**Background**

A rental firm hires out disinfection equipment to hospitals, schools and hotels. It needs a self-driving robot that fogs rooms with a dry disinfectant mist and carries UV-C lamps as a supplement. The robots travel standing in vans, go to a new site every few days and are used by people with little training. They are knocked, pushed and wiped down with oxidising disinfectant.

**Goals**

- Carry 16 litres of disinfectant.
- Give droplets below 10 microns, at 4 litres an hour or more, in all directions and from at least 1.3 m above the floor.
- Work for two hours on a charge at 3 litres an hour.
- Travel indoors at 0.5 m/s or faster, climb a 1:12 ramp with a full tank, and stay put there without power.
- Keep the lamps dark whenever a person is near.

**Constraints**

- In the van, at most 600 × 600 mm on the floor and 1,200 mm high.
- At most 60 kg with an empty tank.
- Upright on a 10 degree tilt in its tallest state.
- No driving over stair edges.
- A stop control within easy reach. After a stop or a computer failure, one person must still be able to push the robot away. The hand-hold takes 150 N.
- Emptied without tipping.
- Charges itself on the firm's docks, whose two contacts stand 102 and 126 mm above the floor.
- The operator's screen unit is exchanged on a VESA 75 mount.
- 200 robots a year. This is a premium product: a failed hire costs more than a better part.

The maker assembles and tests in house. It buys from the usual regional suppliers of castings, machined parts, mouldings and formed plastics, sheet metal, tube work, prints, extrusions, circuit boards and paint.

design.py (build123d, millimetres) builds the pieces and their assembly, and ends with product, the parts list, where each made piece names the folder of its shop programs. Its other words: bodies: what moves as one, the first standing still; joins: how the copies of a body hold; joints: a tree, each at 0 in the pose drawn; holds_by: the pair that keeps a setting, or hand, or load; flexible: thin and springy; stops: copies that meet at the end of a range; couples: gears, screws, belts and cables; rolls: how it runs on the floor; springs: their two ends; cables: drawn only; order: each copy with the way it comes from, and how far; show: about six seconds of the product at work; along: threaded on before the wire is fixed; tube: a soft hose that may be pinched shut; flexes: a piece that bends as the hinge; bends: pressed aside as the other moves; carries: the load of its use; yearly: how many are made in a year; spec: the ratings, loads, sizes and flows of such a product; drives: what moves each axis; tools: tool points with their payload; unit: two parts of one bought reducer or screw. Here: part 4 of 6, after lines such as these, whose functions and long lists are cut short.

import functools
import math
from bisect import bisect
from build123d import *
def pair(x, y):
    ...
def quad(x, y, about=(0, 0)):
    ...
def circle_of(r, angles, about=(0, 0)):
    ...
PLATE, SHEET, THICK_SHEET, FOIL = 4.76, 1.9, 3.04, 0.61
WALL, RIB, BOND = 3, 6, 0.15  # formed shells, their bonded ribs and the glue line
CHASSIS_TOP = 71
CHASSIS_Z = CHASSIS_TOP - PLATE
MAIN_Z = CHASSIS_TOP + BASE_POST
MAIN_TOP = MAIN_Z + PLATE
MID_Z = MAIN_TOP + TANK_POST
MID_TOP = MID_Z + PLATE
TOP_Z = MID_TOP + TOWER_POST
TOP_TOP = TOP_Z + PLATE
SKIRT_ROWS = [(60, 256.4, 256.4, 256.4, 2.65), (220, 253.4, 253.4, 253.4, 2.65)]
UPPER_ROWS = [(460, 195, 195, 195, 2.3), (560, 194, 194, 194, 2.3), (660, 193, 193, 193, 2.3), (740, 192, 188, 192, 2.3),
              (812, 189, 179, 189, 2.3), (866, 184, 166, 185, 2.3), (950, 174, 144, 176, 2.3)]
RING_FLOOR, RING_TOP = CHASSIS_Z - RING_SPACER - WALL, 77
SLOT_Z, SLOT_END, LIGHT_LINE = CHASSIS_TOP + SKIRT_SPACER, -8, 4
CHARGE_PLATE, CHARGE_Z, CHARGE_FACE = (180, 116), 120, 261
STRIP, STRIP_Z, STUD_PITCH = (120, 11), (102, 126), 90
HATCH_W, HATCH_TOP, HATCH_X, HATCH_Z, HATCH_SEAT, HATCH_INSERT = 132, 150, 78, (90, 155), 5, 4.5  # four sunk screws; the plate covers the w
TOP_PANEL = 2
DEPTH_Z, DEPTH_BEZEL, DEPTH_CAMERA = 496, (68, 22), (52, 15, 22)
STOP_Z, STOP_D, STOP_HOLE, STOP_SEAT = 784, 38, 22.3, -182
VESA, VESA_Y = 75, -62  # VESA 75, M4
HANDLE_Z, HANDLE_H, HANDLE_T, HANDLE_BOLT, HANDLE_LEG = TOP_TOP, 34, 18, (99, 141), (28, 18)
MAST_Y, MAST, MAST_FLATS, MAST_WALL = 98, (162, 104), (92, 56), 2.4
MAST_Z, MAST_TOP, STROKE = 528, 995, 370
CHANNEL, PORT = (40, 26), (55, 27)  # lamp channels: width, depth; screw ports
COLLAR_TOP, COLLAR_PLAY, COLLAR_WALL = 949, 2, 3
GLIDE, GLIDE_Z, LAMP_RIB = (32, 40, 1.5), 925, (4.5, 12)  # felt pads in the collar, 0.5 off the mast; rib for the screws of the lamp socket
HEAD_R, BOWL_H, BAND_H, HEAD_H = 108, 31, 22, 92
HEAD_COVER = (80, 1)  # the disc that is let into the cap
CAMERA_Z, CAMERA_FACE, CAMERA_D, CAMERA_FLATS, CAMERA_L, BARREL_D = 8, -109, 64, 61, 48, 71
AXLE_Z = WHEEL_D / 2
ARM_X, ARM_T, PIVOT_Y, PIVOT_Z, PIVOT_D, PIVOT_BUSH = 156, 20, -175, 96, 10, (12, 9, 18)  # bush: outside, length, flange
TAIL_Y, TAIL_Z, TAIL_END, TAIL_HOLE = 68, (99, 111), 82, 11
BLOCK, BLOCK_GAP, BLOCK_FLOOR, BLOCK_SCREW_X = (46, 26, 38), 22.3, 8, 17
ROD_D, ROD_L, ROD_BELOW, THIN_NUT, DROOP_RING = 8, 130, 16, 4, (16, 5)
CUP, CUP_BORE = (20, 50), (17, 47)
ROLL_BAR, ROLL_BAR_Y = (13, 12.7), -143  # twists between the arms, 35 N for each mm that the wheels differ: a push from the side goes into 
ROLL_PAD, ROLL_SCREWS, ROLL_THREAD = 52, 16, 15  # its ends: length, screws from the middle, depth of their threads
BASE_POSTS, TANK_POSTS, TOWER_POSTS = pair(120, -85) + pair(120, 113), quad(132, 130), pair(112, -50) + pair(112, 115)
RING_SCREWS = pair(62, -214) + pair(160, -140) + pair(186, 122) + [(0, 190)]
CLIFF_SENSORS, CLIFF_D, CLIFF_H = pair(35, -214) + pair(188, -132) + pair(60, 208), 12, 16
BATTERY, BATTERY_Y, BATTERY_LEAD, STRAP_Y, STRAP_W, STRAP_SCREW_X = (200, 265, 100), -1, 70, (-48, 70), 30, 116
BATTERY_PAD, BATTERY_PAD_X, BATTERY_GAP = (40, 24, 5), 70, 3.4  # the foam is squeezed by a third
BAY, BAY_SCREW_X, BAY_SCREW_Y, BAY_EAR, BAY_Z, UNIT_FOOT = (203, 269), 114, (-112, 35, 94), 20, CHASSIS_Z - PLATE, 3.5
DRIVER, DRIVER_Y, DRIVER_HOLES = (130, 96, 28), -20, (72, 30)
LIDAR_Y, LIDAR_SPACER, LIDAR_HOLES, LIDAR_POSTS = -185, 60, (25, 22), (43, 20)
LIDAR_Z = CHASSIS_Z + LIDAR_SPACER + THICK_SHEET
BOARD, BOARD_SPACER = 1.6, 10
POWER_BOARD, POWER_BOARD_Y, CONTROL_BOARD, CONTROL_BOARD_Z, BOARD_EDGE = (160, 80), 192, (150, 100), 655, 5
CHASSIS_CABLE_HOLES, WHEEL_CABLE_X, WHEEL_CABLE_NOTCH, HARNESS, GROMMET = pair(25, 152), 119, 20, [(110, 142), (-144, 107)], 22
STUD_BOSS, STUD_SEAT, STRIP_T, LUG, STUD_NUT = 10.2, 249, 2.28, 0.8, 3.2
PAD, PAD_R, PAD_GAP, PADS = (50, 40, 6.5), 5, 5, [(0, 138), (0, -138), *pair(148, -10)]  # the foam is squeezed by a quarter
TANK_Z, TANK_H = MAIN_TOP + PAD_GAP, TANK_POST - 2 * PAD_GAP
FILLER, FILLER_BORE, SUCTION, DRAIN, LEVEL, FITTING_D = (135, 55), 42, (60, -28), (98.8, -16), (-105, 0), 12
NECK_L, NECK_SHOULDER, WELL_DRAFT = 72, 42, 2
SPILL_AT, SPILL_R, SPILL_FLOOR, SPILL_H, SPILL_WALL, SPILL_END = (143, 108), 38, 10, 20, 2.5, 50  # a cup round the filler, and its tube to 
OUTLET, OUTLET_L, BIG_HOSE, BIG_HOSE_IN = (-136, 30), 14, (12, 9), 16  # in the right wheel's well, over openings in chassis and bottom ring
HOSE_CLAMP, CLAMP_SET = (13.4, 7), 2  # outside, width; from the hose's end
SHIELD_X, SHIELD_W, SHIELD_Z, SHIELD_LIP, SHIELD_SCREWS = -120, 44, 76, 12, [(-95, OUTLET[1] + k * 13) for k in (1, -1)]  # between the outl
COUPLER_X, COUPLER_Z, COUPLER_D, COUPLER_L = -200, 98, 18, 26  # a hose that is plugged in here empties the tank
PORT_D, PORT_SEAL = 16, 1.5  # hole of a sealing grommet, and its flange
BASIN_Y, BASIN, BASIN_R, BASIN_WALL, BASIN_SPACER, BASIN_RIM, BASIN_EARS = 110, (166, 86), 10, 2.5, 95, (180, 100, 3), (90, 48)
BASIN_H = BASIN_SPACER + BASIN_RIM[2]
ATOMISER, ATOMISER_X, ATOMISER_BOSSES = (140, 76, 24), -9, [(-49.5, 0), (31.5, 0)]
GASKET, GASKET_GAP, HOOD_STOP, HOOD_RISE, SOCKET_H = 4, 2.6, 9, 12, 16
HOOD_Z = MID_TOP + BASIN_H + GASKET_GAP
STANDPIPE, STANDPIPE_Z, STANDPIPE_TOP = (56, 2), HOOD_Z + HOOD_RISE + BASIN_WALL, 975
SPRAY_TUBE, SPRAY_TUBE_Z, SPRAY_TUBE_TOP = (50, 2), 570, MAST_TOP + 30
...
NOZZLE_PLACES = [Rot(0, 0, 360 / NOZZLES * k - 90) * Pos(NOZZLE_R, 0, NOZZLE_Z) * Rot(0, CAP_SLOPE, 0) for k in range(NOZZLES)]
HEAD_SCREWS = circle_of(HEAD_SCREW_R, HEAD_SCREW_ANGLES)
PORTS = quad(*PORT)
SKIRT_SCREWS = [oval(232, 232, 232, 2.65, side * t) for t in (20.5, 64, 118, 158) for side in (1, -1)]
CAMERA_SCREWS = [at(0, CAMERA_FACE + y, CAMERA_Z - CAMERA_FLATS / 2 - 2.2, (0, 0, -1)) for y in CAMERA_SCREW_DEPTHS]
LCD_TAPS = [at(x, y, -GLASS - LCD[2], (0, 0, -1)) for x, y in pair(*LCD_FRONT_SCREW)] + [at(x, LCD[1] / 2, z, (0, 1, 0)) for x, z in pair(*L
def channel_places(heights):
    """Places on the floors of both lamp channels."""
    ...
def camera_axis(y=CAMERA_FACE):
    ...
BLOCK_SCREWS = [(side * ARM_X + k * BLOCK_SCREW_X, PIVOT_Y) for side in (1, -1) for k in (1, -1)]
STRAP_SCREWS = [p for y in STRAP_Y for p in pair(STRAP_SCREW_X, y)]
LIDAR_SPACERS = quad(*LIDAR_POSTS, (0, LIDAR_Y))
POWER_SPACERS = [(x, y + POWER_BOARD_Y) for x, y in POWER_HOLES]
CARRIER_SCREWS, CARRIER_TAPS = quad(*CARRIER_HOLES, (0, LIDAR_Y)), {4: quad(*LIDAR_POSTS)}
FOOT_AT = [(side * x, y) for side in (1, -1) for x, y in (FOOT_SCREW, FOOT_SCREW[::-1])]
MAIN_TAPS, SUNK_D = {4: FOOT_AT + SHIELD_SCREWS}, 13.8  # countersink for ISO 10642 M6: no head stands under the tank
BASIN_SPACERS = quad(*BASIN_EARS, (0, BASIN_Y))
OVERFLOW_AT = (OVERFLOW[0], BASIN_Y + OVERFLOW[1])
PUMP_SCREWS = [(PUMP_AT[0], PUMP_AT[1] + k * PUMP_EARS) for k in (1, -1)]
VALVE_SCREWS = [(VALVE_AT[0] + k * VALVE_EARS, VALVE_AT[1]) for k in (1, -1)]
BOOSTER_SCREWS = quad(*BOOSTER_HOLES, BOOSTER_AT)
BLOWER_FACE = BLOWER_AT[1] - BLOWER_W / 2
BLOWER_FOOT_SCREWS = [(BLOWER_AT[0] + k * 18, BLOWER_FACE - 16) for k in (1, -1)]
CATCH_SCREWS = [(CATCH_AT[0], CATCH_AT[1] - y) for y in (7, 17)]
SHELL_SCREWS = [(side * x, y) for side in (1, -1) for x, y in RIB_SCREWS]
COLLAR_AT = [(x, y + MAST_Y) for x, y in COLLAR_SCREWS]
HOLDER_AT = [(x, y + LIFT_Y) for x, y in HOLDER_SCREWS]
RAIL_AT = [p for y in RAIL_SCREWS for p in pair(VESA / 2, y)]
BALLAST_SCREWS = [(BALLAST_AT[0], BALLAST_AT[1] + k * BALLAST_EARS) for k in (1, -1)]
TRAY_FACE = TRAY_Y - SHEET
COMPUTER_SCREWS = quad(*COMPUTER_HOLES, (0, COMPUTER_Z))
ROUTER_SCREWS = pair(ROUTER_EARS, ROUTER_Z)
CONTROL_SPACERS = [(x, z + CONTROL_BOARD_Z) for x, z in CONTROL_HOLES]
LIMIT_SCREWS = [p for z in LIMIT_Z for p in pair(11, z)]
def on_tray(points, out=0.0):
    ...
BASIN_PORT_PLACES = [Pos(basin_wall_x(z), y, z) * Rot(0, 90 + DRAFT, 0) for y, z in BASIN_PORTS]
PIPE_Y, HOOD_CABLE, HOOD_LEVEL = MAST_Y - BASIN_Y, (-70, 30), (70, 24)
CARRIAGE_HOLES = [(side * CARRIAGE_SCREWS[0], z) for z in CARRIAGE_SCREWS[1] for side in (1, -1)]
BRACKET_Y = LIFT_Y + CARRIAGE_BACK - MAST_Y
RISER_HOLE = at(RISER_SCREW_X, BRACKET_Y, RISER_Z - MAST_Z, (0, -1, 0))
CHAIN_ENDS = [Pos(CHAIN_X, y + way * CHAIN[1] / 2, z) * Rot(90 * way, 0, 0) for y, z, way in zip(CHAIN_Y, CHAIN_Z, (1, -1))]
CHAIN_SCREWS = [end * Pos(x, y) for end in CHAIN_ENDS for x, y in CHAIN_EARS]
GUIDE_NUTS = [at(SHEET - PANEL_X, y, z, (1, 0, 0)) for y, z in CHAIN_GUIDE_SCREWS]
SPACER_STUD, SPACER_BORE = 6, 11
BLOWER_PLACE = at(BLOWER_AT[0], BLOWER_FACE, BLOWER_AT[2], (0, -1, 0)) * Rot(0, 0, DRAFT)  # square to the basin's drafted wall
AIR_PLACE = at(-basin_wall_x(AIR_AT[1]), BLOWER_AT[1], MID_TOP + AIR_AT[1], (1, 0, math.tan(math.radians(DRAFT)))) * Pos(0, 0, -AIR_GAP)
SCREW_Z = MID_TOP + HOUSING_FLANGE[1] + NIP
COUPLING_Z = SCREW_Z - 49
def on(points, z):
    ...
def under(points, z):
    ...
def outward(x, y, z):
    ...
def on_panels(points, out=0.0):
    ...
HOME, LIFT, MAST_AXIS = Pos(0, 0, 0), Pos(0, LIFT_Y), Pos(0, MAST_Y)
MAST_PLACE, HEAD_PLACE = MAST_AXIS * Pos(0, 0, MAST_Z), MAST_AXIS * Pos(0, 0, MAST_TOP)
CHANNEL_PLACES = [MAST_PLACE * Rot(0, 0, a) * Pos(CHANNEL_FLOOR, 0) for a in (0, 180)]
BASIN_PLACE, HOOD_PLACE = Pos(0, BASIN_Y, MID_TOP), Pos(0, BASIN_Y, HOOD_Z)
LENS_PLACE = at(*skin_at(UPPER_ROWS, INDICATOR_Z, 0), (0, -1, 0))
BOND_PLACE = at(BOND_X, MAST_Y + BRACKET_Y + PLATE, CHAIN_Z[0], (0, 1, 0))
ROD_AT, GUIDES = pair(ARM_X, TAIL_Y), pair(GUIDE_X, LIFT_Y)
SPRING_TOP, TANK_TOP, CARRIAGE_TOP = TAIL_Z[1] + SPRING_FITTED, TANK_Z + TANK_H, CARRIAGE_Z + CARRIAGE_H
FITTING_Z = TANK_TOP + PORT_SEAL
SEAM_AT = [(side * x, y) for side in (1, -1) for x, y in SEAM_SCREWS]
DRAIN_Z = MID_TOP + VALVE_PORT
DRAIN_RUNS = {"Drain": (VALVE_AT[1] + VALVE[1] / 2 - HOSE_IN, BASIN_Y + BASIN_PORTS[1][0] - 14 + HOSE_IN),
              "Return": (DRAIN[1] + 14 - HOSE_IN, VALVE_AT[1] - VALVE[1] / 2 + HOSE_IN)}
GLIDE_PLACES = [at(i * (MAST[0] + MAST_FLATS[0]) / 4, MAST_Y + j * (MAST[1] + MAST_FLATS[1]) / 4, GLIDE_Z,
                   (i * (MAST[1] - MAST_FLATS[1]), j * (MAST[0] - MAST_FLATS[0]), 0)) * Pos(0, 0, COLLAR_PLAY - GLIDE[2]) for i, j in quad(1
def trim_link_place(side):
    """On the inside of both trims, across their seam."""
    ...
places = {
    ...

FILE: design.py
    "Spring rod": on(ROD_AT, CHASSIS_TOP - ROD_BELOW),
    "Rod lock nut": on(ROD_AT, CHASSIS_TOP),
    "Rod nut": under(ROD_AT, CHASSIS_Z),
    "Droop stop": on(ROD_AT, CHASSIS_TOP + THIN_NUT),
    "Swing arm": [at(x, PIVOT_Y, PIVOT_Z, (1, 0, 0)) for x in (ARM_X, -ARM_X)],
    "Pivot bush": [at(x + k * ARM_T / 2, PIVOT_Y, PIVOT_Z, (k, 0, 0)) for x in (ARM_X, -ARM_X) for k in (1, -1)],
    "Pivot block": on(pair(ARM_X, PIVOT_Y), CHASSIS_TOP),
    "Pivot pin": outward(ARM_X + BLOCK[0] / 2, PIVOT_Y, PIVOT_Z),
    "Pivot clip": [p * Rot(0, 0, -90) for p in outward(ARM_X - BLOCK[0] / 2 - 1.25, PIVOT_Y, PIVOT_Z)],
    "Hub motor stator": outward(ARM_X + ARM_T / 2, 0, AXLE_Z),
    "Hub motor brake": outward(ARM_X + ARM_T / 2 + 9, 0, AXLE_Z),
    "Hub motor wheel": outward(ARM_X + ARM_T / 2, 0, AXLE_Z),
    "Axle washer": outward(ARM_X - ARM_T / 2 - 2.5, 0, AXLE_Z),
    "Axle nut, thread lock": outward(ARM_X - ARM_T / 2 - 8.5, 0, AXLE_Z),
    "Block screw, thread lock": under(BLOCK_SCREWS, CHASSIS_Z),
    "Anti-roll bar": on([(0, ROLL_BAR_Y)], TAIL_Z[1]),
    "Anti-roll bar screw, thread lock": on([(x, ROLL_BAR_Y + y) for x in (ARM_X, -ARM_X) for y in (ROLL_SCREWS, -ROLL_SCREWS)], TAIL_Z[1] + ROLL_BAR[1]),
    "Suspension spring": on(ROD_AT, TAIL_Z[1]),
    "Spring cup": on(ROD_AT, SPRING_TOP),
    "Preload nut": on(ROD_AT, SPRING_TOP + CUP[1] - CUP_BORE[1]),
    "Base post": on(BASE_POSTS, CHASSIS_TOP),
    "Chassis screw": under(BASE_POSTS, CHASSIS_Z),
    "Battery pad": on([p for y in STRAP_Y for p in pair(BATTERY_PAD_X, y)], CHASSIS_Z + BATTERY[2] + BATTERY_GAP - BATTERY_PAD[2]),
    "Battery": on([(0, BATTERY_Y)], CHASSIS_Z),
    "Battery strap": on([(0, y) for y in STRAP_Y], CHASSIS_TOP),
    "Strap screw": on(STRAP_SCREWS, CHASSIS_TOP + SHEET),
    "Power board spacer": on(POWER_SPACERS, CHASSIS_TOP),
    "Power board": on([(0, POWER_BOARD_Y)], CHASSIS_TOP + BOARD_SPACER),
    "Power board screw": on(POWER_SPACERS, CHASSIS_TOP + BOARD_SPACER + BOARD),
    "Lidar carrier": on([(0, LIDAR_Y)], BAY_Z),
    "Lidar carrier screw": under(CARRIER_SCREWS, BAY_Z),
    "Lidar spacer": on(LIDAR_SPACERS, CHASSIS_Z),
    "Lidar plate": on([(0, LIDAR_Y)], LIDAR_Z - THICK_SHEET),
    "Lidar": on([(0, LIDAR_Y)], LIDAR_Z),
    "Lidar screw": under(quad(*LIDAR_HOLES, (0, LIDAR_Y)), LIDAR_Z - THICK_SHEET),
    "Lidar plate screw": on(LIDAR_SPACERS, LIDAR_Z),
    "Ring spacer": under(RING_SCREWS, CHASSIS_Z),
    "Bottom ring": [HOME],
    "Front insert": [HOME],
    "Cliff sensor": on(CLIFF_SENSORS, RING_FLOOR),
    "Forward cliff sensor": AHEAD_PLACES,
    "Ring screw": under(RING_SCREWS, RING_FLOOR),
    "Skirt spacer": on(SKIRT_SCREWS, CHASSIS_TOP),
    "Skirt": [HOME],
    "Ultrasonic sensor": [p.location for p in SONAR_PLANES],
    "Skirt rib": [Pos(0, 0, SLOT_Z)],
    "Slot floor": [Pos(0, 0, SLOT_Z)],
    "Hatch insert": [p * Pos(0, 0, -WALL - 0.08) for p in HATCH_PLACES],
    "Charging plate": [HOME],
    "Hatch screw": [p * Pos(0, 0, HATCH_SEAT) for p in HATCH_PLACES],
    "Charging strip": [at(0, CHARGE_FACE - 1.2, z, (0, 1, 0)) for z in STRIP_Z],
    "Strip stud": [at(x, CHARGE_FACE - 1.2 + STRIP_T, z, (0, -1, 0)) for x, z in STUDS],
    "Strip nut": [at(x, STUD_SEAT, z, (0, -1, 0)) for x, z in STUDS],
    "Ring lug": [at(x, STUD_SEAT - STUD_NUT, z, (0, -1, 0)) for x, z in STUDS[::2]],
    "Lug nut": [at(x, STUD_SEAT - STUD_NUT - LUG, z, (0, -1, 0)) for x, z in STUDS[::2]],
    "Power switch": [SWITCH_PLANE.location],
    "Charger socket": [SOCKET_PLACE],
    "Slot floor screw": on(SKIRT_SCREWS[:4], SLOT_Z + WALL),
    "Skirt screw": on(SKIRT_SCREWS[4:], SLOT_Z + RIB),
    "Main deck": [Pos(0, 0, MAIN_Z)],
    "Deck plug": under([(0, LIFT_Y)], MAIN_Z),
    "Light line": [Pos(0, 0, MAIN_Z - LIGHT_LINE)],
    "LED strip": [Pos(0, 0, MAIN_Z - LIGHT_LINE)],
    "Tank post": on(TANK_POSTS, MAIN_TOP),
    "Tank post screw": under(TANK_POSTS, MAIN_Z),
    "Main deck screw": on(BASE_POSTS, MAIN_TOP + 6.72 - SUNK_D / 2),
    "Tank pad": on(PADS, MAIN_TOP) + on(PADS, MID_Z - PAD[2]),
    "Tank": [Pos(0, 0, TANK_Z)],
    "Filler neck": on([FILLER], TANK_TOP),
    "Filler cap": on([FILLER], TANK_TOP + NECK_L),
    "Spill cup": on([FILLER], TANK_TOP + NECK_SHOULDER),
    "Spill cup seal": on([FILLER], TANK_TOP + NECK_SHOULDER + SPILL_FLOOR / 2),
    "Spill tube": on([SPILL_AT], SPILL_END),
    "Spill tube grommet": on([SPILL_AT], CHASSIS_TOP) + on([SPILL_AT], MAIN_TOP),
    "Tank outlet": on([OUTLET], TANK_Z),
    "Outlet hose": [HOME],
    "Hose clamp": [Pos(*OUTLET, TANK_Z - OUTLET_L - CLAMP_SET), COUPLER_PLACE * Pos(0, 0, -COUPLER_L - CLAMP_SET)],
    "Drip shield": [Pos(0, OUTLET[1])],
    "Drip shield screw, thread lock": under(SHIELD_SCREWS, MAIN_Z - SHEET),
    "Drain coupler": [COUPLER_PLACE],
    "Drain coupler nut": [COUPLER_PLACE * Pos(0, 0, -WALL - 0.35) * Rot(180, 0, 90)],
    "Port seal": on([SUCTION, DRAIN, LEVEL], TANK_TOP) + [BASIN_PLACE * p for p in BASIN_PORT_PLACES] + [HOOD_PLACE * Pos(*HOOD_LEVEL, HOOD_RISE + BASIN_WALL)],
    "Suction lance": on([SUCTION], FITTING_Z),
    "Return elbow": [Pos(*DRAIN, FITTING_Z) * Rot(0, 0, -90)],
    "Tank level sensor": on([LEVEL], FITTING_Z),
    "Overflow grommet": on([OVERFLOW_AT], TANK_TOP),
    "Middle deck": [Pos(0, 0, MID_Z)],
    "Tower post": on(TOWER_POSTS, MID_TOP),
    "Guide rod": on(GUIDES, MID_TOP),
    "Tower foot screw": under(TOWER_POSTS + GUIDES, MID_Z),
    "Bearing housing": [LIFT * Pos(0, 0, MID_TOP)],
    "Lead screw": [LIFT * Pos(0, 0, SCREW_Z)],
    "Thrust bearing inner ring": [LIFT * Pos(0, 0, SCREW_Z - k * BEARING[2]) for k in (1, 2)],
    "Thrust bearing outer ring": [LIFT * Pos(0, 0, SCREW_Z - k * BEARING[2]) for k in (1, 2)],
    "Bearing nut, thread lock": under([(0, LIFT_Y)], SCREW_Z - 2 * BEARING[2]),
    "Bearing cap": [LIFT * Pos(0, 0, SCREW_Z)],
    "Motor spacer": [LIFT * p for p in under(HOUSING_SCREWS, MID_Z)],
    "Housing screw": [LIFT * p for p in on(HOUSING_SCREWS, SCREW_Z + SHEET)],
    "Coupling": [LIFT * Pos(0, 0, COUPLING_Z)],
    "Motor plate": [LIFT * Pos(0, 0, MOTOR_Z)],
    "Lift motor": [LIFT * Pos(0, 0, MOTOR_Z)],
    "Lift motor shaft": [LIFT * Pos(0, 0, MOTOR_Z)],
    "Motor screw": [LIFT * p for p in on(MOTOR_SCREWS, MOTOR_Z + THICK_SHEET)],
    "Motor plate screw": [LIFT * p for p in under(HOUSING_SCREWS, MOTOR_Z)],
    "End buffer": on(GUIDES, MID_TOP) + on(GUIDES, TOP_Z - BUFFER[1]),
    "Lift carriage": [LIFT * Pos(0, 0, CARRIAGE_Z)],
    "Guide bush": under(GUIDES, CARRIAGE_Z) + on(GUIDES, CARRIAGE_TOP),
    "Lead nut": [LIFT * Pos(0, 0, CARRIAGE_TOP)],
    "Limit flag": [LIFT * Pos(0, 0, CARRIAGE_TOP + NUT_FLANGE[1])],
    "Nut screw": [LIFT * p for p in on(NUT_SCREWS[:2], CARRIAGE_TOP + NUT_FLANGE[1])],
    "Flag screw": [LIFT * p for p in on(NUT_SCREWS[2:], CARRIAGE_TOP + NUT_FLANGE[1] + SHEET)],
    "Basin spacer": on(BASIN_SPACERS, MID_TOP),
    "Mist basin": [BASIN_PLACE],
    "Atomiser": [BASIN_PLACE * Pos(ATOMISER_X, 0, BASIN_WALL)],
    "Atomiser screw": [BASIN_PLACE * p for p in on(ATOMISER_BOSSES, 16)],
    "Fill elbow": [BASIN_PLACE * BASIN_PORT_PLACES[0] * Pos(0, 0, PORT_SEAL)],
    "Drain elbow": [BASIN_PLACE * BASIN_PORT_PLACES[1] * Pos(0, 0, PORT_SEAL) * Rot(0, 0, 90)],
    "Basin gasket": [BASIN_PLACE * Pos(0, 0, BASIN_H)],
    "Mist hood": [HOOD_PLACE],
    "Splash guard": [HOOD_PLACE],
    "Splash guard screw": [HOOD_PLACE * p for p in under(GUARD_SCREWS, GUARD_Z[1] - GUARD_T)],
    "Basin level sensor": [HOOD_PLACE * Pos(*HOOD_LEVEL, HOOD_RISE + BASIN_WALL + PORT_SEAL)],
    "Small grommet": [HOOD_PLACE * Pos(*HOOD_CABLE, HOOD_RISE + BASIN_WALL)],
    "Standpipe": [MAST_AXIS * Pos(0, 0, STANDPIPE_Z)],
    "Duct seal": [MAST_AXIS * Pos(0, 0, STANDPIPE_TOP + GLAND_LAND + SEAL_SEAT[1] / 2)],
    "Duct gland": [MAST_AXIS * Pos(0, 0, STANDPIPE_TOP)],
    "Hood screw": on(BASIN_SPACERS, HOOD_Z + BASIN_WALL),
    "Blower bracket": [Pos(BLOWER_AT[0], BLOWER_FACE, MID_TOP)],
    "Blower": [BLOWER_PLACE],
    "Blower seal": [AIR_PLACE],
    "Blower screw": [BLOWER_PLACE * p for p in on(quad(BLOWER_HOLES, BLOWER_HOLES), SHEET)],
    "Blower foot screw": on(BLOWER_FOOT_SCREWS, MID_TOP + SHEET),
    "Intake duct": [HOME],
    "Intake filter": [INTAKE_PLACE * Pos(0, 0, -FILTER_T)],
    "Intake seal": [HOME],
    "Intake screw": on(INTAKE_SCREWS, MID_TOP + WALL),
    "Pump": on([PUMP_AT], MID_TOP),
    "Drain valve": on([VALVE_AT], MID_TOP),
    "Door catch": on([CATCH_AT], MID_TOP),
    "Valve screw": on(VALVE_SCREWS + CATCH_SCREWS, MID_TOP + 3),
    "Boost converter": on([BOOSTER_AT], MID_TOP),
    "Pump screw, thread lock": on(PUMP_SCREWS + BOOSTER_SCREWS, MID_TOP + 3),
    "Suction hose": [HOME],
    "Fill hose": [HOME],
    "Drain hose": [at(DRAIN[0], DRAIN_RUNS["Drain"][0], DRAIN_Z, (0, 1, 0))],
    "Return hose": [at(DRAIN[0], DRAIN_RUNS["Return"][0], DRAIN_Z, (0, 1, 0))],
    "Wheel cable grommet": [Rot(0, 0, a) * Pos(WHEEL_CABLE_X, 0, CHASSIS_Z) for a in (0, 180)],
    "Cable grommet": under(CHASSIS_CABLE_HOLES, CHASSIS_Z) + on(HARNESS, MAIN_TOP) + on([(0, SCREEN_CABLE_Y)], TOP_TOP) + on_panels([PANEL_CABLE_HOLE]) + on_tray(TRAY_CABLE_HOLES)
    + under([(0, MOTOR_CABLE_Y)], MID_Z),
    "Slot nut": on_tray(TRAY_SCREWS, -SHEET) + on_panels(PANEL_SCREWS, -SHEET),
    "Top deck": [Pos(0, 0, TOP_Z)],
    "Handle nut": under(pair(*HANDLE_BOLT), TOP_Z),
    "Shoulder rail": on(pair(VESA / 2, 0), TOP_TOP),
    "Rail screw": under(RAIL_AT, TOP_Z),
    "Top deck screw": on(TOWER_POSTS, TOP_TOP),
    "Guide rod screw": on(GUIDES, TOP_TOP),
    "Top bearing inner ring": [LIFT * Pos(0, 0, TOP_TOP)],
    "Top bearing outer ring": [LIFT * Pos(0, 0, TOP_TOP)],
    "Top bearing holder": [LIFT * Pos(0, 0, TOP_TOP)],
    "Holder screw": on(HOLDER_AT, TOP_TOP + HOLDER[1]),
    "Mast column": [MAST_PLACE],
    "Lamp reflector": CHANNEL_PLACES,
    "Lead grommet": [MAST_PLACE * p * Pos(0, 0, -LAMP_RIB[0]) for p in channel_places(HOLDER_LEAD_Z)],
    "Lamp holder": [MAST_PLACE * p * Pos(0, 0, FOIL) * Rot(0, 0, 180 * (k % 2)) for k, p in enumerate(channel_places(HOLDER_SCREW_Z))],
    "Lamp holder screw": [MAST_PLACE * p * Pos(0, 0, FOIL + 2) for p in channel_places(HOLDER_SCREW_Z)],
    "UV lamp": [MAST_PLACE * p for p in on(pair(LAMP_X, 0), LAMP_TOP - LAMP_L)],
    "Lamp boot": [MAST_PLACE * Pos(x, y, z) for x, y in pair(LAMP_X, 0) for z in (LAMP_TOP - LAMP_L - BOOT_NIP, LAMP_TOP - LAMP_BOOT[2] + BOOT_NIP)],
    "Lower channel plug": CHANNEL_PLACES,
    "Upper channel plug": CHANNEL_PLACES,
    "Lamp window": [p * Pos(CHANNEL[1] - LAMP_WINDOW[2], 0, LAMP_WINDOW_TOP - LAMP_WINDOW[1] / 2) * Plane.YZ.location for p in CHANNEL_PLACES],
    "Channel plug screw": [MAST_PLACE * p * Pos(0, 0, PLUG_GRIP) for p in channel_places(PLUG_SCREW_Z)],
    "Mast bracket": [MAST_PLACE],
    "Mast foot screw, thread lock": [MAST_PLACE * p for p in under(PORTS, SEAT_STOCK - PLATE)],
    "Carriage screw, thread lock": [at(x, LIFT_Y + CARRIAGE_BACK - CARRIAGE_WEB, CARRIAGE_Z + z, (0, -1, 0)) for x, z in CARRIAGE_HOLES],
    "Riser clamp": [MAST_PLACE * RISER_HOLE * Pos(0, 0, -PLATE) * Rot(0, 180, 0)],
    "Riser clamp screw": [MAST_PLACE * RISER_HOLE],
    "Chain guide": [HOME],
    "Chain guide nut": GUIDE_NUTS,
    "Chain guide screw": on_panels(CHAIN_GUIDE_SCREWS)[2:],
    "Chain end": CHAIN_ENDS,
    "Chain end nut": [p * Pos(0, 0, -SHEET) * Rot(180, 0, 0) for p in CHAIN_SCREWS[2:]],
    "Chain end screw": [p * Pos(0, 0, WALL) for p in CHAIN_SCREWS],
    "Bond lug": [BOND_PLACE],
    "Bond screw": [BOND_PLACE * Pos(0, 0, LUG)],
    "Glide pad": GLIDE_PLACES,
    "Collar": [MAST_AXIS * Pos(0, 0, TOP_TOP)],
    "Collar seal": [MAST_AXIS * Pos(0, 0, TOP_TOP)],
    "Mast wiper": [MAST_AXIS * Pos(0, 0, COLLAR_TOP)],
    "Collar screw": on(COLLAR_AT, TOP_TOP + 5 + WASHER),
    "Left panel": [HOME],
    "Right panel": [HOME],
    "Ballast nut": [p * Rot(180, 0, 0) for p in on_panels(BALLAST_SCREWS, -SHEET)],
    "Seam nut": under(SEAM_AT, PANEL_Z[1] - SHEET),
    "Cover nut": on(pair(*COVER_PIN), PANEL_Z[1]),
    "Cover pin, thread lock": under(pair(*COVER_PIN), PANEL_Z[1] - SHEET),
    "Hinge nut": under([HINGE, DOOR_STOP], PANEL_Z[0]),
    "Ballast": on_panels([BALLAST_AT]),
    "Ballast screw": on_panels(BALLAST_SCREWS, 2),
    "Panel screw": on_panels(PANEL_SCREWS, WASHER),
    "Board tray": [HOME],
    "Tray nut": [p * Rot(180, 0, 0) for p in on_tray(COMPUTER_SCREWS + ROUTER_SCREWS, -SHEET)],
    "Board nut": [p * Rot(180, 0, 0) for p in on_tray(CONTROL_SPACERS, -SHEET)],
    "Limit switch": [at(0, TRAY_Y, z, (0, 1, 0)) for z in LIMIT_Z],
    "Limit switch screw": on_tray(LIMIT_SCREWS),
    "Computer": on_tray([(0, COMPUTER_Z)]),
    "Router": on_tray([(0, ROUTER_Z)]),
    "Computer screw": on_tray(COMPUTER_SCREWS + ROUTER_SCREWS, 2),
    "Control board spacer": on_tray(CONTROL_SPACERS),
    "Control board": on_tray([(0, CONTROL_BOARD_Z)], BOARD_SPACER),
    "Control board screw": on_tray(CONTROL_SPACERS, BOARD_SPACER + BOARD),
    "Tray screw": on_tray(TRAY_SCREWS, WASHER),
    "Hinge spacer": on([HINGE, DOOR_STOP], MID_TOP),
    "Middle deck screw": on(TANK_POSTS, MID_TOP),
    "Left shell": [HOME],
    "Right shell": [HOME],
    "Shell rib": [Pos(0, 0, MID_TOP), Pos(0, 0, MID_TOP + RIB) * Rot(0, 180, 0)],
    "Foot rib": [Pos(0, 0, MAIN_TOP) * Rot(0, 0, a) for a in (0, 90)],
    "Seam strip": [HOME],
    "Lintel rib": [Pos(0, 0, LINTEL_Z), Pos(0, 0, LINTEL_Z + RIB) * Rot(0, 180, 0)],
    "Lintel link": [Pos(0, LINK_SCREW[1], LINTEL_Z - PLATE)],
    "Lintel bracket": [Pos(0, LINTEL_SCREW[1]) * Rot(0, 0, a) for a in (0, 180)],
    "Lintel nut": under(pair(*LINTEL_SCREW), LINTEL_Z - SHEET) + [p * Rot(180, 0, 0) for p in on_panels(LINTEL_HOLES, -SHEET)],
    "Lintel bracket screw": on_panels(LINTEL_HOLES, SHEET),
    "Lintel screw": on(pair(*LINTEL_SCREW) + pair(*LINK_SCREW), LINTEL_Z + RIB),
    "Foot rib screw": on(FOOT_AT, MAIN_TOP + RIB),
    "Spine": [HOME],
    "Light guide": [HOME],
    "Light board": [at(0, LIGHT_BOARD_Y + BOARD, sum(LIGHT_SCREWS) / 2, (0, -1, 0))],
    "Light board screw": [at(0, LIGHT_BOARD_Y + BOARD, z, (0, 1, 0)) for z in LIGHT_SCREWS],
    "Depth camera": [at(0, DEPTH_FACE + DEPTH_CAMERA[2], DEPTH_Z, (0, -1, 0))],
    "Shell screw": on(SHELL_SCREWS, MID_TOP + RIB),
    "Door": [HOME],
    "Door pull": [PULL_PLACE],
    "Lower door rib": [Pos(0, 0, DOOR_RIB_Z[0])],
    "Upper door rib": [Pos(0, 0, DOOR_RIB_Z[1])],
    "Hinge bush": [at(*HINGE, z, (0, 0, -1)) for z in DOOR_RIB_Z],
    "Door keeper": [at(CATCH_AT[0], KEEPER_Y, DOOR_RIB_Z[0] + PLATE / 2, (0, -1, 0))],
    "Hinge pin, thread lock": [Pos(*p, z) for p in (HINGE, DOOR_STOP) for z in HINGE_Z],
    "Hinge clip": [Pos(*HINGE, HINGE_Z[1] + CLIP_Z + 0.02) * Rot(0, 0, 180)],
    "Front shell": [HOME],
    "Rear shell": [HOME],
    "Front trim": [HOME],
    "Rear trim": [HOME],
    "Presence sensor": [skin_place(UPPER_ROWS, z, turn, WALL + 0.3 + PRESENCE[2]) for z, turn in PRESENCE_AT],
    "Brake release button": [RELEASE_PLACE],
    "Seam rib": [Pos(0, 0, PANEL_Z[1]), Pos(0, 0, PANEL_Z[1] + RIB) * Rot(0, 180, 0)],
    "Cover rib": [Pos(0, 0, COVER_RIB_Z), Pos(0, 0, COVER_RIB_Z + RIB) * Rot(0, 180, 0)],
    "Cover screw": [p * Pos(0, 0, TOP_PANEL + WALL) for p in COVER_PLACES],
    "Trim link": [trim_link_place(side) for side in (1, -1)],
    "Chest panel": [HOME],
    "Cover insert": [p * Pos(0, 0, -WALL - COVER_SHELF[1]) for p in COVER_PLACES],
    "Indicator lens": [LENS_PLACE],
    "Indicator lamp": [LENS_PLACE * Pos(0, 0, -LENS_DEPTH - 4)],
    "Stop button": [at(0, STOP_SEAT, STOP_Z, (0, -1, 0)), REAR_STOP_PLACE],
    "Stop button contacts": [at(0, STOP_SEAT + 5, STOP_Z, (0, -1, 0)), REAR_STOP_PLACE * Pos(0, 0, -REAR_STOP_NUT)],

    "Seam screw": on(SEAM_AT, PANEL_Z[1] + RIB),
    "Handle": [Pos(0, 0, HANDLE_Z)],
    "Handle sleeve": on(pair(*HANDLE_BOLT), HANDLE_Z),
    "Handle washer": on(pair(*HANDLE_BOLT), HANDLE_Z + HANDLE_LEG[1]),
    "Handle screw": on(pair(*HANDLE_BOLT), HANDLE_Z + HANDLE_LEG[1] + 1.6),
    "Shoulder": [SHOULDER_SEAT.location],
    "Top panel": [CROWN_PLANE.location],
    "Screen tray": [SCREEN_PLANE.location],
    "Screen screw": [p * Pos(0, 0, TOP_PANEL + WALL) for p in VESA_PLACES],
    "Touchscreen": [SCREEN_PLANE.location],
    "Touchscreen screw": [SCREEN_PLANE.location * p * Pos(0, 0, LCD_GRIP) for p in LCD_TAPS],
    "Head bowl": [HEAD_PLACE],
    "Head camera": [HEAD_PLACE * camera_axis().location],
    "Camera screw": [HEAD_PLACE * p for p in CAMERA_SCREWS],
    "Mast top screw": [HEAD_PLACE * p for p in on(PORTS, BOWL_FLOOR)],
    "Manifold": [HEAD_PLACE],
    "Spray tube": [MAST_AXIS * Pos(0, 0, SPRAY_TUBE_Z)],
    "Head band": [HEAD_PLACE],
    "Head cap": [HEAD_PLACE],
    "Head cover": [HEAD_PLACE * Pos(0, 0, HEAD_H - HEAD_COVER[1])],
    "Head screw": [HEAD_PLACE * p for p in under(HEAD_SCREWS, HEAD_SCREW_Z)],
    "Nozzle": [HEAD_PLACE * p for p in NOZZLE_PLACES],
}


# ================================================================ the product
def every(*names):
    return [f"{name}-{k + 1}" for name in names for k in range(len(places[name]))]


def some(name, *numbers):
    return [f"{name}-{k}" for k in numbers]


def thread(d, z0, z1, male=False, at=(0, 0), pitch=None):
    return {"male": male, "d": d, "pitch": pitch or {3: 0.5, 4: 0.7, 5: 0.8, 6: 1, 8: 1.25, 12: 1.75}[d], "from": [*at, z0], "to": [*at, z1]}


def spacer_entry(d, length, stud=True):
    deep = min(SPACER_BORE, length - 3)
    return {"bought": f"hex spacer M{d}x{length}, {'male-female' if stud else 'female-female'}", "material": "stainless steel 303", "finish": "stainless steel",
            "threads": [thread(d, length, length - deep), thread(d, 0, -SPACER_STUD, True) if stud else thread(d, 0, deep)]}


def put(copies, way=None, travel=None):
    """A step of the order; without a way, each copy comes along its own z, one step for each direction."""
    copies = every(copies) if isinstance(copies, str) else copies
    if way:
        return [{"put": copies, "from": list(way), "travel": travel}]
    ways = {}
    for copy in copies:
        name, _, number = copy.rpartition("-")
        ways.setdefault(tuple(round(v, 4) + 0.0 for v in Plane(places[name][int(number) - 1]).z_dir), []).append(copy)
    return [{"put": group, "from": list(way), "travel": travel or 35} for way, group in ways.items()]


def lead_in(copies, *path):
    """A step with several straight moves, from the place outward."""
    return [{"put": copies, "path": [list(move) for move in path]}]


def fit(*names):
    return [step for name in names for step in put(name)]


def group(name, first, steps, way, travel):
    """Built aside on its first copy, then put in as one."""
    return [{"group": name, "steps": [{"put": [first]}] + steps}] + put(["@" + name], way, travel)


def joined(names, other, how):
    return [[copy, other, how] for copy in every(*names)]


ABOVE, BELOW, FRONT, REAR, LEFT, RIGHT = (0, 0, 1), (0, 0, -1), (0, -1, 0), (0, 1, 0), (1, 0, 0), (-1, 0, 0)
SIDES = [(1, "left", LEFT, RIGHT), (2, "right", RIGHT, LEFT)]


def drive_module(k, side, out, inward):
    one = lambda name: some(name, k)
    return group(f"{side} drive", f"Swing arm-{k}",
                 put(some("Pivot bush", 2 * k - 1, 2 * k)) + put(one("Pivot block"), BELOW, 50) + put(one("Pivot pin"), out, 60)
                 + put(one("Pivot clip"), ABOVE, 25) + put(one("Hub motor stator") + one("Hub motor brake") + one("Hub motor wheel"), out, 50)
                 + put(one("Axle washer"), inward, 25) + put(one("Axle nut, thread lock"), inward, 25), ABOVE, 200)


def side_panel_steps(k, side, out, inward):
    two = lambda name: some(name, 2 * k - 1, 2 * k)
    chain = (group("chain guide", "Chain guide-1", fit("Chain guide nut", "Chain end nut") + put(some("Chain end", 2)) + put(some("Chain end screw", 3, 4)), inward, 30)
             + fit("Chain guide screw"))
    return group(f"{side} panel", f"{side.title()} panel-1",
                 put(two("Ballast nut") + two("Seam nut") + some("Lintel nut", 2 * k + 1, 2 * k + 2) + every("Hinge nut") * (k == 2), travel=12)
                 + put(some("Cover nut", k)) + put(some("Cover pin, thread lock", k)) + put(some("Ballast", k) + some("Cable grommet", 5 + k)) + put(two("Ballast screw"))
                 + group(f"{side} lintel bracket", f"Lintel bracket-{k}", put(some("Lintel nut", k)), out, 60) + put(two("Lintel bracket screw"), travel=60)
                 + chain * (k == 2), out, 90)


def lamp_steps(k, side, out, _):
    away = tuple(40 * v for v in out)
    return (put(some("Lamp reflector", k), out, 40) + put(some("Lead grommet", 2 * k - 1, 2 * k)) + put(some("Lamp holder", 2 * k - 1)) + put(some("Lamp holder screw", 2 * k - 1))
            + [{"group": f"{side} lamp", "steps": [{"put": some("UV lamp", k)}] + put(some("Lamp boot", 2 * k - 1), BELOW, 25) + put(some("Lamp boot", 2 * k), ABOVE, 25)}]
            + lead_in([f"@{side} lamp"], (0, 0, 8), away) + lead_in(some("Lamp holder", 2 * k), (0, 0, 8), away) + put(some("Lamp holder screw", 2 * k))
            + put(some("Lower channel plug", k) + some("Upper channel plug", k), out, 40) + put(some("Channel plug screw", 2 * k - 1, 2 * k) + some("Lamp window", k)))


base_steps = (
    [{"put": ["Chassis plate-1"]}]
    + put(some("Cable grommet", 1, 2)) + [s for k, _, out, _ in SIDES for s in lead_in(some("Wheel cable grommet", k), (26 * out[0], 0, 0), (0, 0, 20))]
    + put(some("Spill tube grommet", 1)) + fit("Spring rod", "Rod nut")
    + put("Rod lock nut", ABOVE, 120) + put("Droop stop", ABOVE, 120)
    + [s for side in SIDES for s in drive_module(*side)]
    + fit("Block screw, thread lock", "Anti-roll bar", "Anti-roll bar screw, thread lock") + put("Suspension spring", ABOVE, 90) + put("Spring cup", ABOVE, 80)
    + fit("Preload nut", "Base post", "Chassis screw")
    + [s for k in (1, 2) for s in group(f"strap {k}", f"Battery strap-{k}", put(some("Battery pad", 2 * k - 1, 2 * k), BELOW, 120), ABOVE, 130)]
    + fit("Strap screw", "Power board spacer", "Power board", "Power board screw")
    + group("lidar unit", "Lidar carrier-1", fit("Lidar spacer") + group("lidar", "Lidar plate-1", fit("Lidar", "Lidar screw"), ABOVE, 70) + fit("Lidar plate screw"), BELOW, 190)
    + fit("Lidar carrier screw", "Skirt spacer")
    + group("skirt", "Skirt-1",
            [{"put": [f"Ultrasonic sensor-{k + 1}"], "from": list(-p.z_dir), "travel": 20} for k, p in enumerate(SONAR_PLANES)]
            + put("Skirt rib", FRONT, 60) + put("Slot floor", ABOVE, 40) + fit("Power switch", "Charger socket") + put("Drain coupler", travel=60) + put("Drain coupler nut", travel=60)
            + group("outlet hose", "Outlet hose-1", fit("Hose clamp"), -Plane(COUPLER_PLACE).z_dir, 30)
            + [{"put": [f"Hatch insert-{k + 1}"], "from": list(-Plane(p).z_dir), "travel": 15} for k, p in enumerate(HATCH_PLACES)], ABOVE, 160)
    + fit("Slot floor screw", "Skirt screw")
    + group("main deck", "Main deck-1", put("Light line", BELOW, 20) + put("LED strip", BELOW, 20) + put(some("Cable grommet", 3, 4) + some("Spill tube grommet", 2))
            + fit("Deck plug", "Tank post", "Tank post screw"), ABOVE, 40)
    + fit("Main deck screw") + put("Spill tube", ABOVE, 350) + put(every("Tank pad")[:4])
    + group("tank", "Tank-1", put(some("Port seal", 1, 2, 3)) + fit("Filler neck", "Overflow grommet") + put("Tank outlet", BELOW, 20)
            + put(every("Suction lance", "Tank level sensor"), ABOVE, 190), ABOVE, 220)  # its hose is pushed on and clamped in sight, through the empty battery bay, and tried for leaks
    + lead_in(every("Drip shield"), (0, 0, -1), (40, 0, 0), (0, 0, -200)) + fit("Drip shield screw, thread lock") + put("Battery", BELOW, 130)
    + group("battery tray", "Battery tray-1", fit("Wheel driver", "Speaker", "Underside screw, thread lock", "Speaker screw"), BELOW, 80)
    + fit("Battery tray screw, thread lock")  # in service the casters are swivelled out of the battery's way
    + [s for k in range(1, 5) for s in put([f"Caster {part}-{k}" for part in ("plate", "fork", "wheel")], BELOW, 40)]
    + fit("Caster screw, thread lock", "Ring spacer")
    + group("bottom ring", "Bottom ring-1", put("Front insert", FRONT, 30) + put("Cliff sensor", ABOVE, 60)
            + [s for k, p in enumerate(AHEAD_PLACES) for s in put(some("Forward cliff sensor", k + 1), -Plane(p).z_dir, 15)], BELOW, 90) + fit("Ring screw")
    + group("charging plate", "Charging plate-1",
            [s for k in (1, 2) for s in group(f"contact {k}", f"Charging strip-{k}", put(some("Strip stud", 2 * k - 1, 2 * k), REAR, 25), REAR, 30)]
            + fit("Strip nut", "Ring lug", "Lug nut"), REAR, 40)
    + fit("Hatch screw"))

lift_steps = (
    fit("Tower post", "Guide rod", "Tower foot screw", "Bearing housing")
    + group("lead screw", "Lead screw-1", [s for k in (1, 2) for s in put([f"Thrust bearing {ring} ring-{k}" for ring in ("inner", "outer")], BELOW, 45)]
            + fit("Bearing nut, thread lock"), ABOVE, 50)
    + put("Bearing cap", ABOVE, 480) + fit("Motor spacer", "Housing screw") + put("Coupling", BELOW, 50)
    + group("lift motor", "Motor plate-1", put(every("Lift motor", "Lift motor shaft"), BELOW, 35) + fit("Motor screw"), BELOW, 40)
    + fit("Motor plate screw") + put(some("End buffer", 1, 2), ABOVE, 480)
    + group("carriage", "Lift carriage-1", fit("Guide bush", "Lead nut", "Nut screw", "Limit flag", "Flag screw"), ABOVE, 480)
    + put(some("End buffer", 3, 4), ABOVE, 30))

mist_steps = (
    group("basin", "Mist basin-1", put("Atomiser", ABOVE, 110) + put(some("Port seal", 4, 5)) + fit("Atomiser screw", "Fill elbow", "Drain elbow"), ABOVE, 130)
    + fit("Basin gasket")
    + group("hood", "Mist hood-1", put(["Port seal-6", "Small grommet-1"]) + put("Basin level sensor", ABOVE, 120)
            + put("Splash guard", BELOW, 100) + fit("Splash guard screw", "Standpipe")
            + group("gland", "Duct gland-1", put("Duct seal", BELOW, 25), ABOVE, 30), ABOVE, 100)
    + fit("Hood screw") + group("blower", "Blower bracket-1", put("Blower", REAR, 20) + fit("Blower screw", "Blower seal"), RIGHT, 60) + fit("Blower foot screw")
    + [{"group": "intake", "steps": [{"put": ["Intake duct-1"]}] + fit("Intake filter") + put("Intake seal", Plane(INTAKE_PLACE).z_dir, 15)}] + put(["@intake"], FRONT, 40) + fit("Intake screw"))

tower_steps = (
    put(every("Tank pad")[4:], BELOW, 20) + put(some("Cable grommet", 11)) + fit("Basin spacer") + mist_steps
    + [{"group": "drain", "steps": [{"put": ["Drain valve-1"]}] + put("Drain hose", REAR, 20) + put("Return hose", FRONT, 20) + put("Return elbow", FRONT, 20)}]
    + lead_in(["@drain"], (0, -9, 0), (0, 0, 40), (60, 0, 0))
    + fit("Pump", "Door catch", "Valve screw") + put(some("Pump screw, thread lock", 1, 2)) + lift_steps
    + put(every("Slot nut")[:2] + every("Slot nut")[6::2], ABOVE, 420) + put(every("Slot nut")[2:4] + every("Slot nut")[7::2], ABOVE, 240)
    + put(every("Slot nut")[4:6], ABOVE, 60)
    + group("mast", "Mast column-1", [s for side in SIDES for s in lamp_steps(*side)] + put("Mast bracket", BELOW, 20)
            + fit("Mast foot screw, thread lock", "Riser clamp", "Riser clamp screw", "Bond lug", "Bond screw") + put(some("Chain end", 1)) + put(some("Chain end screw", 1, 2)), ABOVE, 600)
    + fit("Carriage screw, thread lock")
    + group("top deck", "Top deck-1", fit("Handle nut", "Shoulder rail", "Rail screw") + put(some("Cable grommet", 5)), ABOVE, 150)
    + fit("Top deck screw", "Guide rod screw") + put(every("Top bearing inner ring", "Top bearing outer ring"), ABOVE, 20) + fit("Top bearing holder", "Holder screw")
    + group("collar", "Collar-1", [s for k, p in enumerate(GLIDE_PLACES) for s in put([f"Glide pad-{k + 1}"], -Plane(p).z_dir, 10)]
            + put("Collar seal", ABOVE, 70) + fit("Mast wiper"), ABOVE, 150)
    + fit("Collar screw")  # at half stroke, with 0.5 feelers at the four pads
    + put("Boost converter", FRONT, 120) + lead_in(some("Pump screw, thread lock", 3, 4, 5, 6), (0, 0, 40), (0, -120, 0))
    + [s for side in SIDES for s in side_panel_steps(*side)] + fit("Panel screw", "Hinge spacer", "Hinge pin, thread lock")
    + group("board tray", "Board tray-1", fit("Tray nut", "Board nut", "Limit switch", "Limit switch screw", "Computer", "Router", "Computer screw",
                                              "Control board spacer", "Control board", "Control board screw") + put(some("Cable grommet", 8, 9, 10)), FRONT, 160)
    + fit("Tray screw"))

closing_steps = (
    [s for k, (x, y) in enumerate(TANK_POSTS) for s in lead_in(some("Middle deck screw", k + 1), (0, 0, 40), (x, y, 0))]
    + [{"group": "spill cup", "steps": [{"put": ["Spill cup-1"]}] + put("Spill cup seal", BELOW, 20)}] + lead_in(["@spill cup"], (0, 0, 32), (200, 0, 0)) + fit("Filler cap")
    + lead_in(every("Suction hose"), (0, 0, 62), (200, 0, 0)) + lead_in(every("Fill hose"), (0, 0, 16), (200, 0, 0)))

skin_steps = (
    group("left shell", "Left shell-1", put(["Shell rib-1", "Foot rib-1", "Lintel rib-1"], RIGHT, 60) + put("Seam strip", FRONT, 40) + put("Lintel link", BELOW, 20)
          + group("spine", "Spine-1", put("Light guide", FRONT, 20) + put("Depth camera", REAR, 30) + put("Light board", REAR, 20) + fit("Light board screw"), RIGHT, 60),
          LEFT, 300)
    + group("right shell", "Right shell-1", put(["Shell rib-2", "Foot rib-2", "Lintel rib-2"], LEFT, 60), RIGHT, 300) + fit("Shell screw", "Lintel screw")
    + [s for k, (x, y) in enumerate(FOOT_AT) for s in lead_in(some("Foot rib screw", k + 1), (0, 0, 130), (x, y, 0))]  # through the doorway
    + [{"group": "door", "steps": [{"put": ["Door-1"]}] + put(every("Lower door rib", "Upper door rib"), FRONT, 200) + fit("Door keeper", "Hinge bush", "Door pull")},  # hung on its pins while it stands open
       {"put": ["@door"], "turn": {"at": [*HINGE, 0], "axis": [0, 0, 1], "angle": DOOR_OPEN}, "path": [[0, 0, HINGE_PIN_L + 1], [0, 60, 0], [-150, 0, 0]]}]
    + lead_in(every("Hinge clip"), (16, 0, 0), (0, 0, 100), (-80, 0, 0))
    + group("rear shell", "Rear shell-1", put("Rear trim", FRONT, 200) + put("Seam rib", FRONT, 90) + put(some("Presence sensor", 1, 2, 3), FRONT, 200) + put("Front trim", FRONT, 60)
            + fit("Trim link") + put(some("Stop button", 2)) + put(some("Stop button contacts", 2), -Plane(REAR_STOP_PLACE).z_dir, 60), ABOVE, 540)
    + fit("Seam screw", "Brake release button") + put("Handle", REAR, 60) + fit("Handle sleeve", "Handle washer", "Handle screw") + put("Shoulder", ABOVE, 200) + put("Top panel", ABOVE, 140)
    + group("front cover", "Front shell-1",
            group("chest panel", "Chest panel-1", put("Cover insert", -CROWN_PLANE.z_dir, 15) + fit("Indicator lens") + put("Indicator lamp", REAR, 20) + put(some("Stop button", 1))
                  + put(some("Stop button contacts", 1), REAR, 30), REAR, 80)
            + put("Cover rib", REAR, 90) + put(some("Presence sensor", 4, 5), REAR, 160), -SHOULDER.y_dir, 260)
    + fit("Screen tray", "Screen screw", "Cover screw", "Touchscreen", "Touchscreen screw")
    + group("head bowl", "Head bowl-1", put("Head camera", FRONT, 60) + fit("Camera screw"), ABOVE, 40) + fit("Mast top screw")
    + group("manifold", "Manifold-1", put("Spray tube", BELOW, 30), ABOVE, 500)
    + put("Head band", ABOVE, 70) + put("Head cap", ABOVE, 70)
    + [s for k, (x, _) in enumerate(HEAD_SCREWS) for s in lead_in(some("Head screw", k + 1), (0, 0, -42), (2 * x, 0, 0))] + fit("Nozzle", "Head cover"))


def run(d, corners, body="frame"):
    """The points of a cable that follows straight lines and bends at three diameters."""
    p = [Vector(c) for c in corners]
    ways = [(b - a).normalized() for a, b in zip(p, p[1:])]
    back = [0] + [3 * d * math.tan(math.radians(u.get_angle(v)) / 2) for u, v in zip(ways, ways[1:])] + [0]
    points = []
    for k, way in enumerate(ways):
        straight = (p[k + 1] - p[k]).length - back[k] - back[k + 1]
        ends = [p[k] + way * back[k], p[k + 1] - way * back[k + 1]]
        points += [[body, [round(v, 2) for v in q], [round(v, 4) for v in way]] for q in (ends if straight > 0.5 else ends[k > 0:][:1])]
    return points


def cable(d, *corners, finish="black rubber"):
    return {"d": d, "finish": finish, "through": run(d, corners)}


def from_power(plug, z):
    """Out of a plug of the power board, up to z."""
    x, y = POWER_PLUGS[plug]
    return [(x, y + POWER_BOARD_Y, CHASSIS_TOP + BOARD_SPACER + BOARD + 3), (x, y + POWER_BOARD_Y, z)]


def into(plug, *riser, stand=22):
    """Up a riser at x, y from z, and across into a plug of the control board."""
    x, z = CONTROL_PLUGS[plug]
    top, z = TRAY_FACE - BOARD_SPACER - BOARD - 3, z + CONTROL_BOARD_Z
    return ([riser, (*riser[:2], z)] if riser else []) + [(x, top - stand, z), (x, top, z)]


def harness(side, dx, dy, low, high):
    """Up past the tank, through both decks."""
    x, y = HARNESS[side]
    return [(x + dx, y + dy, low), (x + dx, y + dy, high)]


def left_harness(k, low, start=None):
    """Strand k of the left harness: back past the base post from y = start, up past the tank, and forward along the panel, clear of the filler."""
    dx, dy = ([(0, 0)] + circle_of(4.2, range(0, 360, 60)))[k]
    high = LOOM_Z + 4 * k
    beside = [(LOOM_X[0], start, low), (LOOM_X[0], HARNESS[0][1] + dy, low)] if start else []
    return beside + harness(0, dx, dy, low, high - 48) + [(LOOM_X[1], 128, high - 28), (LOOM_X[1], 100, high), (LOOM_X[1], -80 - 5 * k, high)]


def right_harness(dx, dy, low, x, end):
    """A strand of the right harness: up past the tank, over the blower at x, and forward to y = end."""
    behind = HARNESS[1][1] + dy + 10
    return harness(1, dx, dy, low, OVER_BLOWER - 70) + [(x, behind, OVER_BLOWER - 28), (x, behind, OVER_BLOWER), (x, end, OVER_BLOWER)]


def to_mast(k, d, fixed, moving):
    """A cable that hangs in place k of the drag chain; the first four then pass the riser clamp and rise inside the mast."""
    x, riser, y, z = CHAIN_X + CABLE_PITCH * (2 - k), RISER_X + CABLE_PITCH * (1.5 - k), MAST_Y + BRACKET_Y + PLATE + 2.05, CHAIN_Z[0] + 22 + CABLE_PITCH * k
    inside = [(px, py + MAST_Y, pz) for px, py, pz in moving]
    clamped = [(x, CHAIN_Y[0], z), (-50, y, z), (riser, y, z), (riser, y, 508), (*inside[0][:2], 519)] * (k < 4)
    return {"d": d, "finish": "black rubber", "through": run(d, fixed + [(x, CHAIN_Y[1], fixed[-1][2]), (x, CHAIN_Y[1], CHAIN_Z[1] - CHAIN_END / 2)])
            + run(d, [(x, CHAIN_Y[0], CHAIN_Z[0] - CHAIN_END / 2)] + clamped + inside, "mast")}


def behind_sonar(k, drop, depth):
    return (SONAR_PLANES[k].location * Pos(0, drop, -18.5 - depth)).position


def from_cliff(k, dx, *by):
    """Out of the top of a cliff sensor, and on under the chassis."""
    x, y = CLIFF_SENSORS[k]
    return [(x + dx, y, RING_FLOOR + CLIFF_H)] + [(*p, RING_FLOOR + CLIFF_H + 10) for p in ((x + dx, y), *by)]


def from_presence(k, way, *turns):
    """Out of the side of a presence sensor, and on along its shell."""
    z, turn = PRESENCE_AT[k]
    return [(places["Presence sensor"][k] * Pos(way * PRESENCE[0] / 2, 0, PRESENCE[2] / 2)).position] + [skin_at(UPPER_ROWS, z, turn + way * t, 7) for t in turns]


BALLAST_X, BALLAST_FRONT, LEAD_Z = PANEL_X + SHEET + 12, BALLAST_AT[0] - BALLAST[0] / 2, [MAST_Z + z for z in HOLDER_LEAD_Z]
HOLDER_X, BOOSTER_X, HOOD_LEAD = CHANNEL_FLOOR + FOIL, BOOSTER_AT[0] - 55, (HOOD_CABLE[0], HOOD_CABLE[1] + BASIN_Y)
COMPUTER_TOP, COMPUTER_SIDE, SONAR_CHAIN = COMPUTER_Z + COMPUTER[1] / 2, COMPUTER[0] / 2, (5, 3, 1, 0, 2, 4)
LOOM_X, LOOM_Z, OVER_BLOWER, CAMERA_LEAD_Z = (134, 130.5), 556, 538, MAST_TOP + CAMERA_Z + 12

# Supply rails
#   25.6 V, 30 A   battery -> power board: main fuse, then the main relay K1, whose coil the power switch closes
#   29.2 V, 10 A   charging strips -> power board: ideal diode (0.2 W) and fuse, so that the strips are dead off the dock
#   29.2 V, 2 A    charger socket -> power board: own diode and fuse; revives a flat battery where the robot stands
#   RELEASE        25.6 V, 0.9 A, fused at 2 A ahead of all relays: through the brake release button and a diode to each wheel brake
#   RUN, 25.6 V    behind the stop relays K2 and K3 in series, each with its coil through one contact of both stop buttons. A resistor
#                  charges RUN first; the controller closes the relays once it has seen that neither is stuck, and only after a reset
#                  on the screen. 23 A in use: wheel driver and brakes (7 A, 15 A for seconds), boost converter (13 A) and, fused at 5 A, the
#                  control board's lift bridge, pump, valve, blower and lamp relay
#   LAMPS, 25.6 V  0.9 A, behind the lamp relay, whose coil runs through the contacts of all five presence sensors in series: both ballasts
#   ON, 25.6 V     fused at 5 A, stays on at a stop: computer, limit switches and the control board's converters
#   48 V, 6.3 A    boost converter -> atomiser
#   12 V, 2.6 A    control board: screen, router, lidar, head camera, presence sensors, light line, light bar, indicator
#   5 V, 1 A       control board: sonars, cliff sensors, level probes, lift encoder; 3.3 V for its controller and CAN
# Drivers and inputs
#   hub motors, with Hall sensors and encoders: wheel driver, on CAN from the control board
#   wheel brakes: the driver's two brake outputs hold them off; springs apply them at a stop and without power. While it is held, the release button
#                 frees them without driver or computer, also with the stop button pressed or the power switch off
#   presence sensors: get speed and yaw rate on CAN and take out what stands still in the room; their contacts open if these messages stay away
#   cliff sensors: five inputs (ahead left, ahead right, left, right, rear); from 0.6 m/s the full robot stops in 160 on a wet floor; it backs at 0.3 m/s at most
#   lift motor and encoder: the control board's bridge (400 N up, 80 N down) and counter; sonars: its I2C bus
#   a lift that the counter shows blocked is reversed at once; after a reset its first move is upward
#   limit switches, level probes, door switch, cliff and presence sensors: its inputs; over the link also the dock's voltage and the state of the stop relays
#   pump, valve, blower, ballasts, lights and the boost converter's enable: its MOSFET outputs
#   data of lidar, both cameras, speakers, router and touchscreen: the computer, which is on CAN too
cables = [
    cable(6, *from_power("battery", CHASSIS_Z + BATTERY_LEAD), (POWER_PLUGS["battery"][0], BATTERY_Y + BATTERY[1] / 2 - 7, CHASSIS_Z + BATTERY_LEAD), finish="red rubber"),
    *[cable(3, *from_power("charge", z + 12), (-20, 221, z + 12), (x, 221, z), (x, STUD_SEAT - 7, z)) for x, z in STUDS[::2]],  # charging strips
    cable(3, *from_power("switch", 142), (-85, 195, 142), *[(SWITCH_PLANE.location * Pos(0, 0, -d)).position for d in (44, 28)]),
    cable(3, *from_power("socket", 130), (-110, 186, 130), *[(SOCKET_PLACE * Pos(0, 0, -SOCKET_L - d)).position for d in (16, 0)]),
    cable(3, *from_power("brakes", 108), (-18.3, 150, 108), (-18.3, 150, 40), (-4, 125, 40), (-4, DRIVER_Y + DRIVER[1] / 2, 40)),  # the driver's brake outputs, and on in the motors' leads
    cable(3, *from_power("release", 150), (-55, 196, 176), (-140, 150, 176), *harness(1, 0, 7.7, 176, OVER_BLOWER - 70), (-122, 134, OVER_BLOWER - 28), (-116, 133, RELEASE_Z - 25),
          *[(RELEASE_PLACE * Pos(0, 0, -RELEASE_L - d)).position for d in (12, 0)]),
    cable(6, *from_power("wheels", 134), (90, 152, 134), (90, 146, 92), (28, 147, 92), (28, 147, 46), (4, 120, 46), (4, DRIVER_Y + DRIVER[1] / 2, 46), finish="red rubber"),
    *[{"d": 6, "finish": "black rubber", "through": [[f"{side} arm", [out[0] * (ARM_X - ARM_T / 2 - 12), 0, AXLE_Z], [-out[0], 0, 0]]]
       + run(6, [(out[0] * (WHEEL_CABLE_X - 3), 0, 64), (out[0] * (WHEEL_CABLE_X - 3), 0, 45), (out[0] * DRIVER[0] / 2, 0, 45)])} for _, side, out, _ in SIDES],  # hub motors and brakes
    cable(6, *from_power("mist", 157), (-139, 174, 157), *right_harness(4, -2, 157, -139, -112), (-139, -112, 415), (BOOSTER_X, -112, 415), finish="red rubber"),
    cable(6, (BOOSTER_X, -92, 415), (-127, -92, 415), (-127, -92, OVER_BLOWER), (-127, HOOD_LEAD[1], OVER_BLOWER), (*HOOD_LEAD, OVER_BLOWER),
          (*HOOD_LEAD, MID_TOP + BASIN_WALL + ATOMISER[2])),  # atomiser
    cable(6, *from_power("feed", 166), (-146.5, 159, 166), *right_harness(-3.5, -2, 166, -146.5, -102), *into("feed", -106, -102, OVER_BLOWER + 12), finish="red rubber"),
    cable(4, *from_power("stop", 150), (-128, 180, 150), *right_harness(3, 4.5, 150, -133, -125), (-104, -125, OVER_BLOWER), (-104, -125, STOP_Z), (0, -122, STOP_Z),
          (0, STOP_SEAT + 43, STOP_Z), finish="yellow rubber"),
    cable(4, (8, STOP_SEAT + 43, STOP_Z), (8, -122, STOP_Z), (100, -125, STOP_Z), (134, -90, 788),
          *[(REAR_STOP_PLACE * Pos(0, 0, -REAR_STOP_NUT - 38 - d)).position for d in (14, 0)], finish="yellow rubber"),  # on to the second stop button, in series
    cable(4, (-4, DRIVER_Y + DRIVER[1] / 2, 46), (-4, 125, 46), (-28, 147, 46), (-28, 147, 120), (-76, 153, 120), (-145.5, 152, 120), *right_harness(-2.5, 4.5, 120, -152, -95),
          *into("wheels", -122, -108, OVER_BLOWER + 30)),
    cable(4, (0, LIDAR_Y + 28, 140), (0, -138, 140), *left_harness(0, 140, -138), (COMPUTER_SIDE, -80, LOOM_Z)),  # lidar, data
    cable(3, (-10, LIDAR_Y + 28, 135), (-10, -138, 135), *left_harness(3, 135, -138), *into("lidar", 96, -108, LOOM_Z + 12, stand=32)),
    *[cable(3, behind_sonar(a, 8, 0), behind_sonar(a, 8, 13), behind_sonar(b, -8, 13), behind_sonar(b, -8, 0)) for a, b in zip(SONAR_CHAIN, SONAR_CHAIN[1:])],
    cable(3, behind_sonar(4, 8, 0), behind_sonar(4, 8, 16), *left_harness(2, 148, -115), *into("sonar", 60, -122, LOOM_Z + 8, stand=30)),
    cable(3, skin_at(SKIRT_ROWS, MAIN_Z - 2, 84, 26), (212, -22, MAIN_Z - 2), (205, 40, 180), (175, 146, 178), *left_harness(4, 178), *into("light line", 40, -126, LOOM_Z + 16, stand=36)),
    cable(3, (60, 113, 50), (60, 128, 50), (21, 147, 50), (21, 147, 110), *left_harness(1, 120), (COMPUTER_SIDE, -85, LOOM_Z + 4)),  # speakers
    cable(3, (22, 63, 52), (22, 40, 52), (-22, 40, 52), (-22, 63, 52)),
    cable(3, *from_power("link", 158), *left_harness(5, 158), *into("link", 10, -128, LOOM_Z + 20, stand=42)),
    *[cable(3, *from_cliff(a, 4, *by), *from_cliff(b, -4)[::-1]) for a, b, *by in ((3, 1, (-130, -203), (-50, -203)), (1, 0), (0, 2, (50, -203), (130, -203)))],
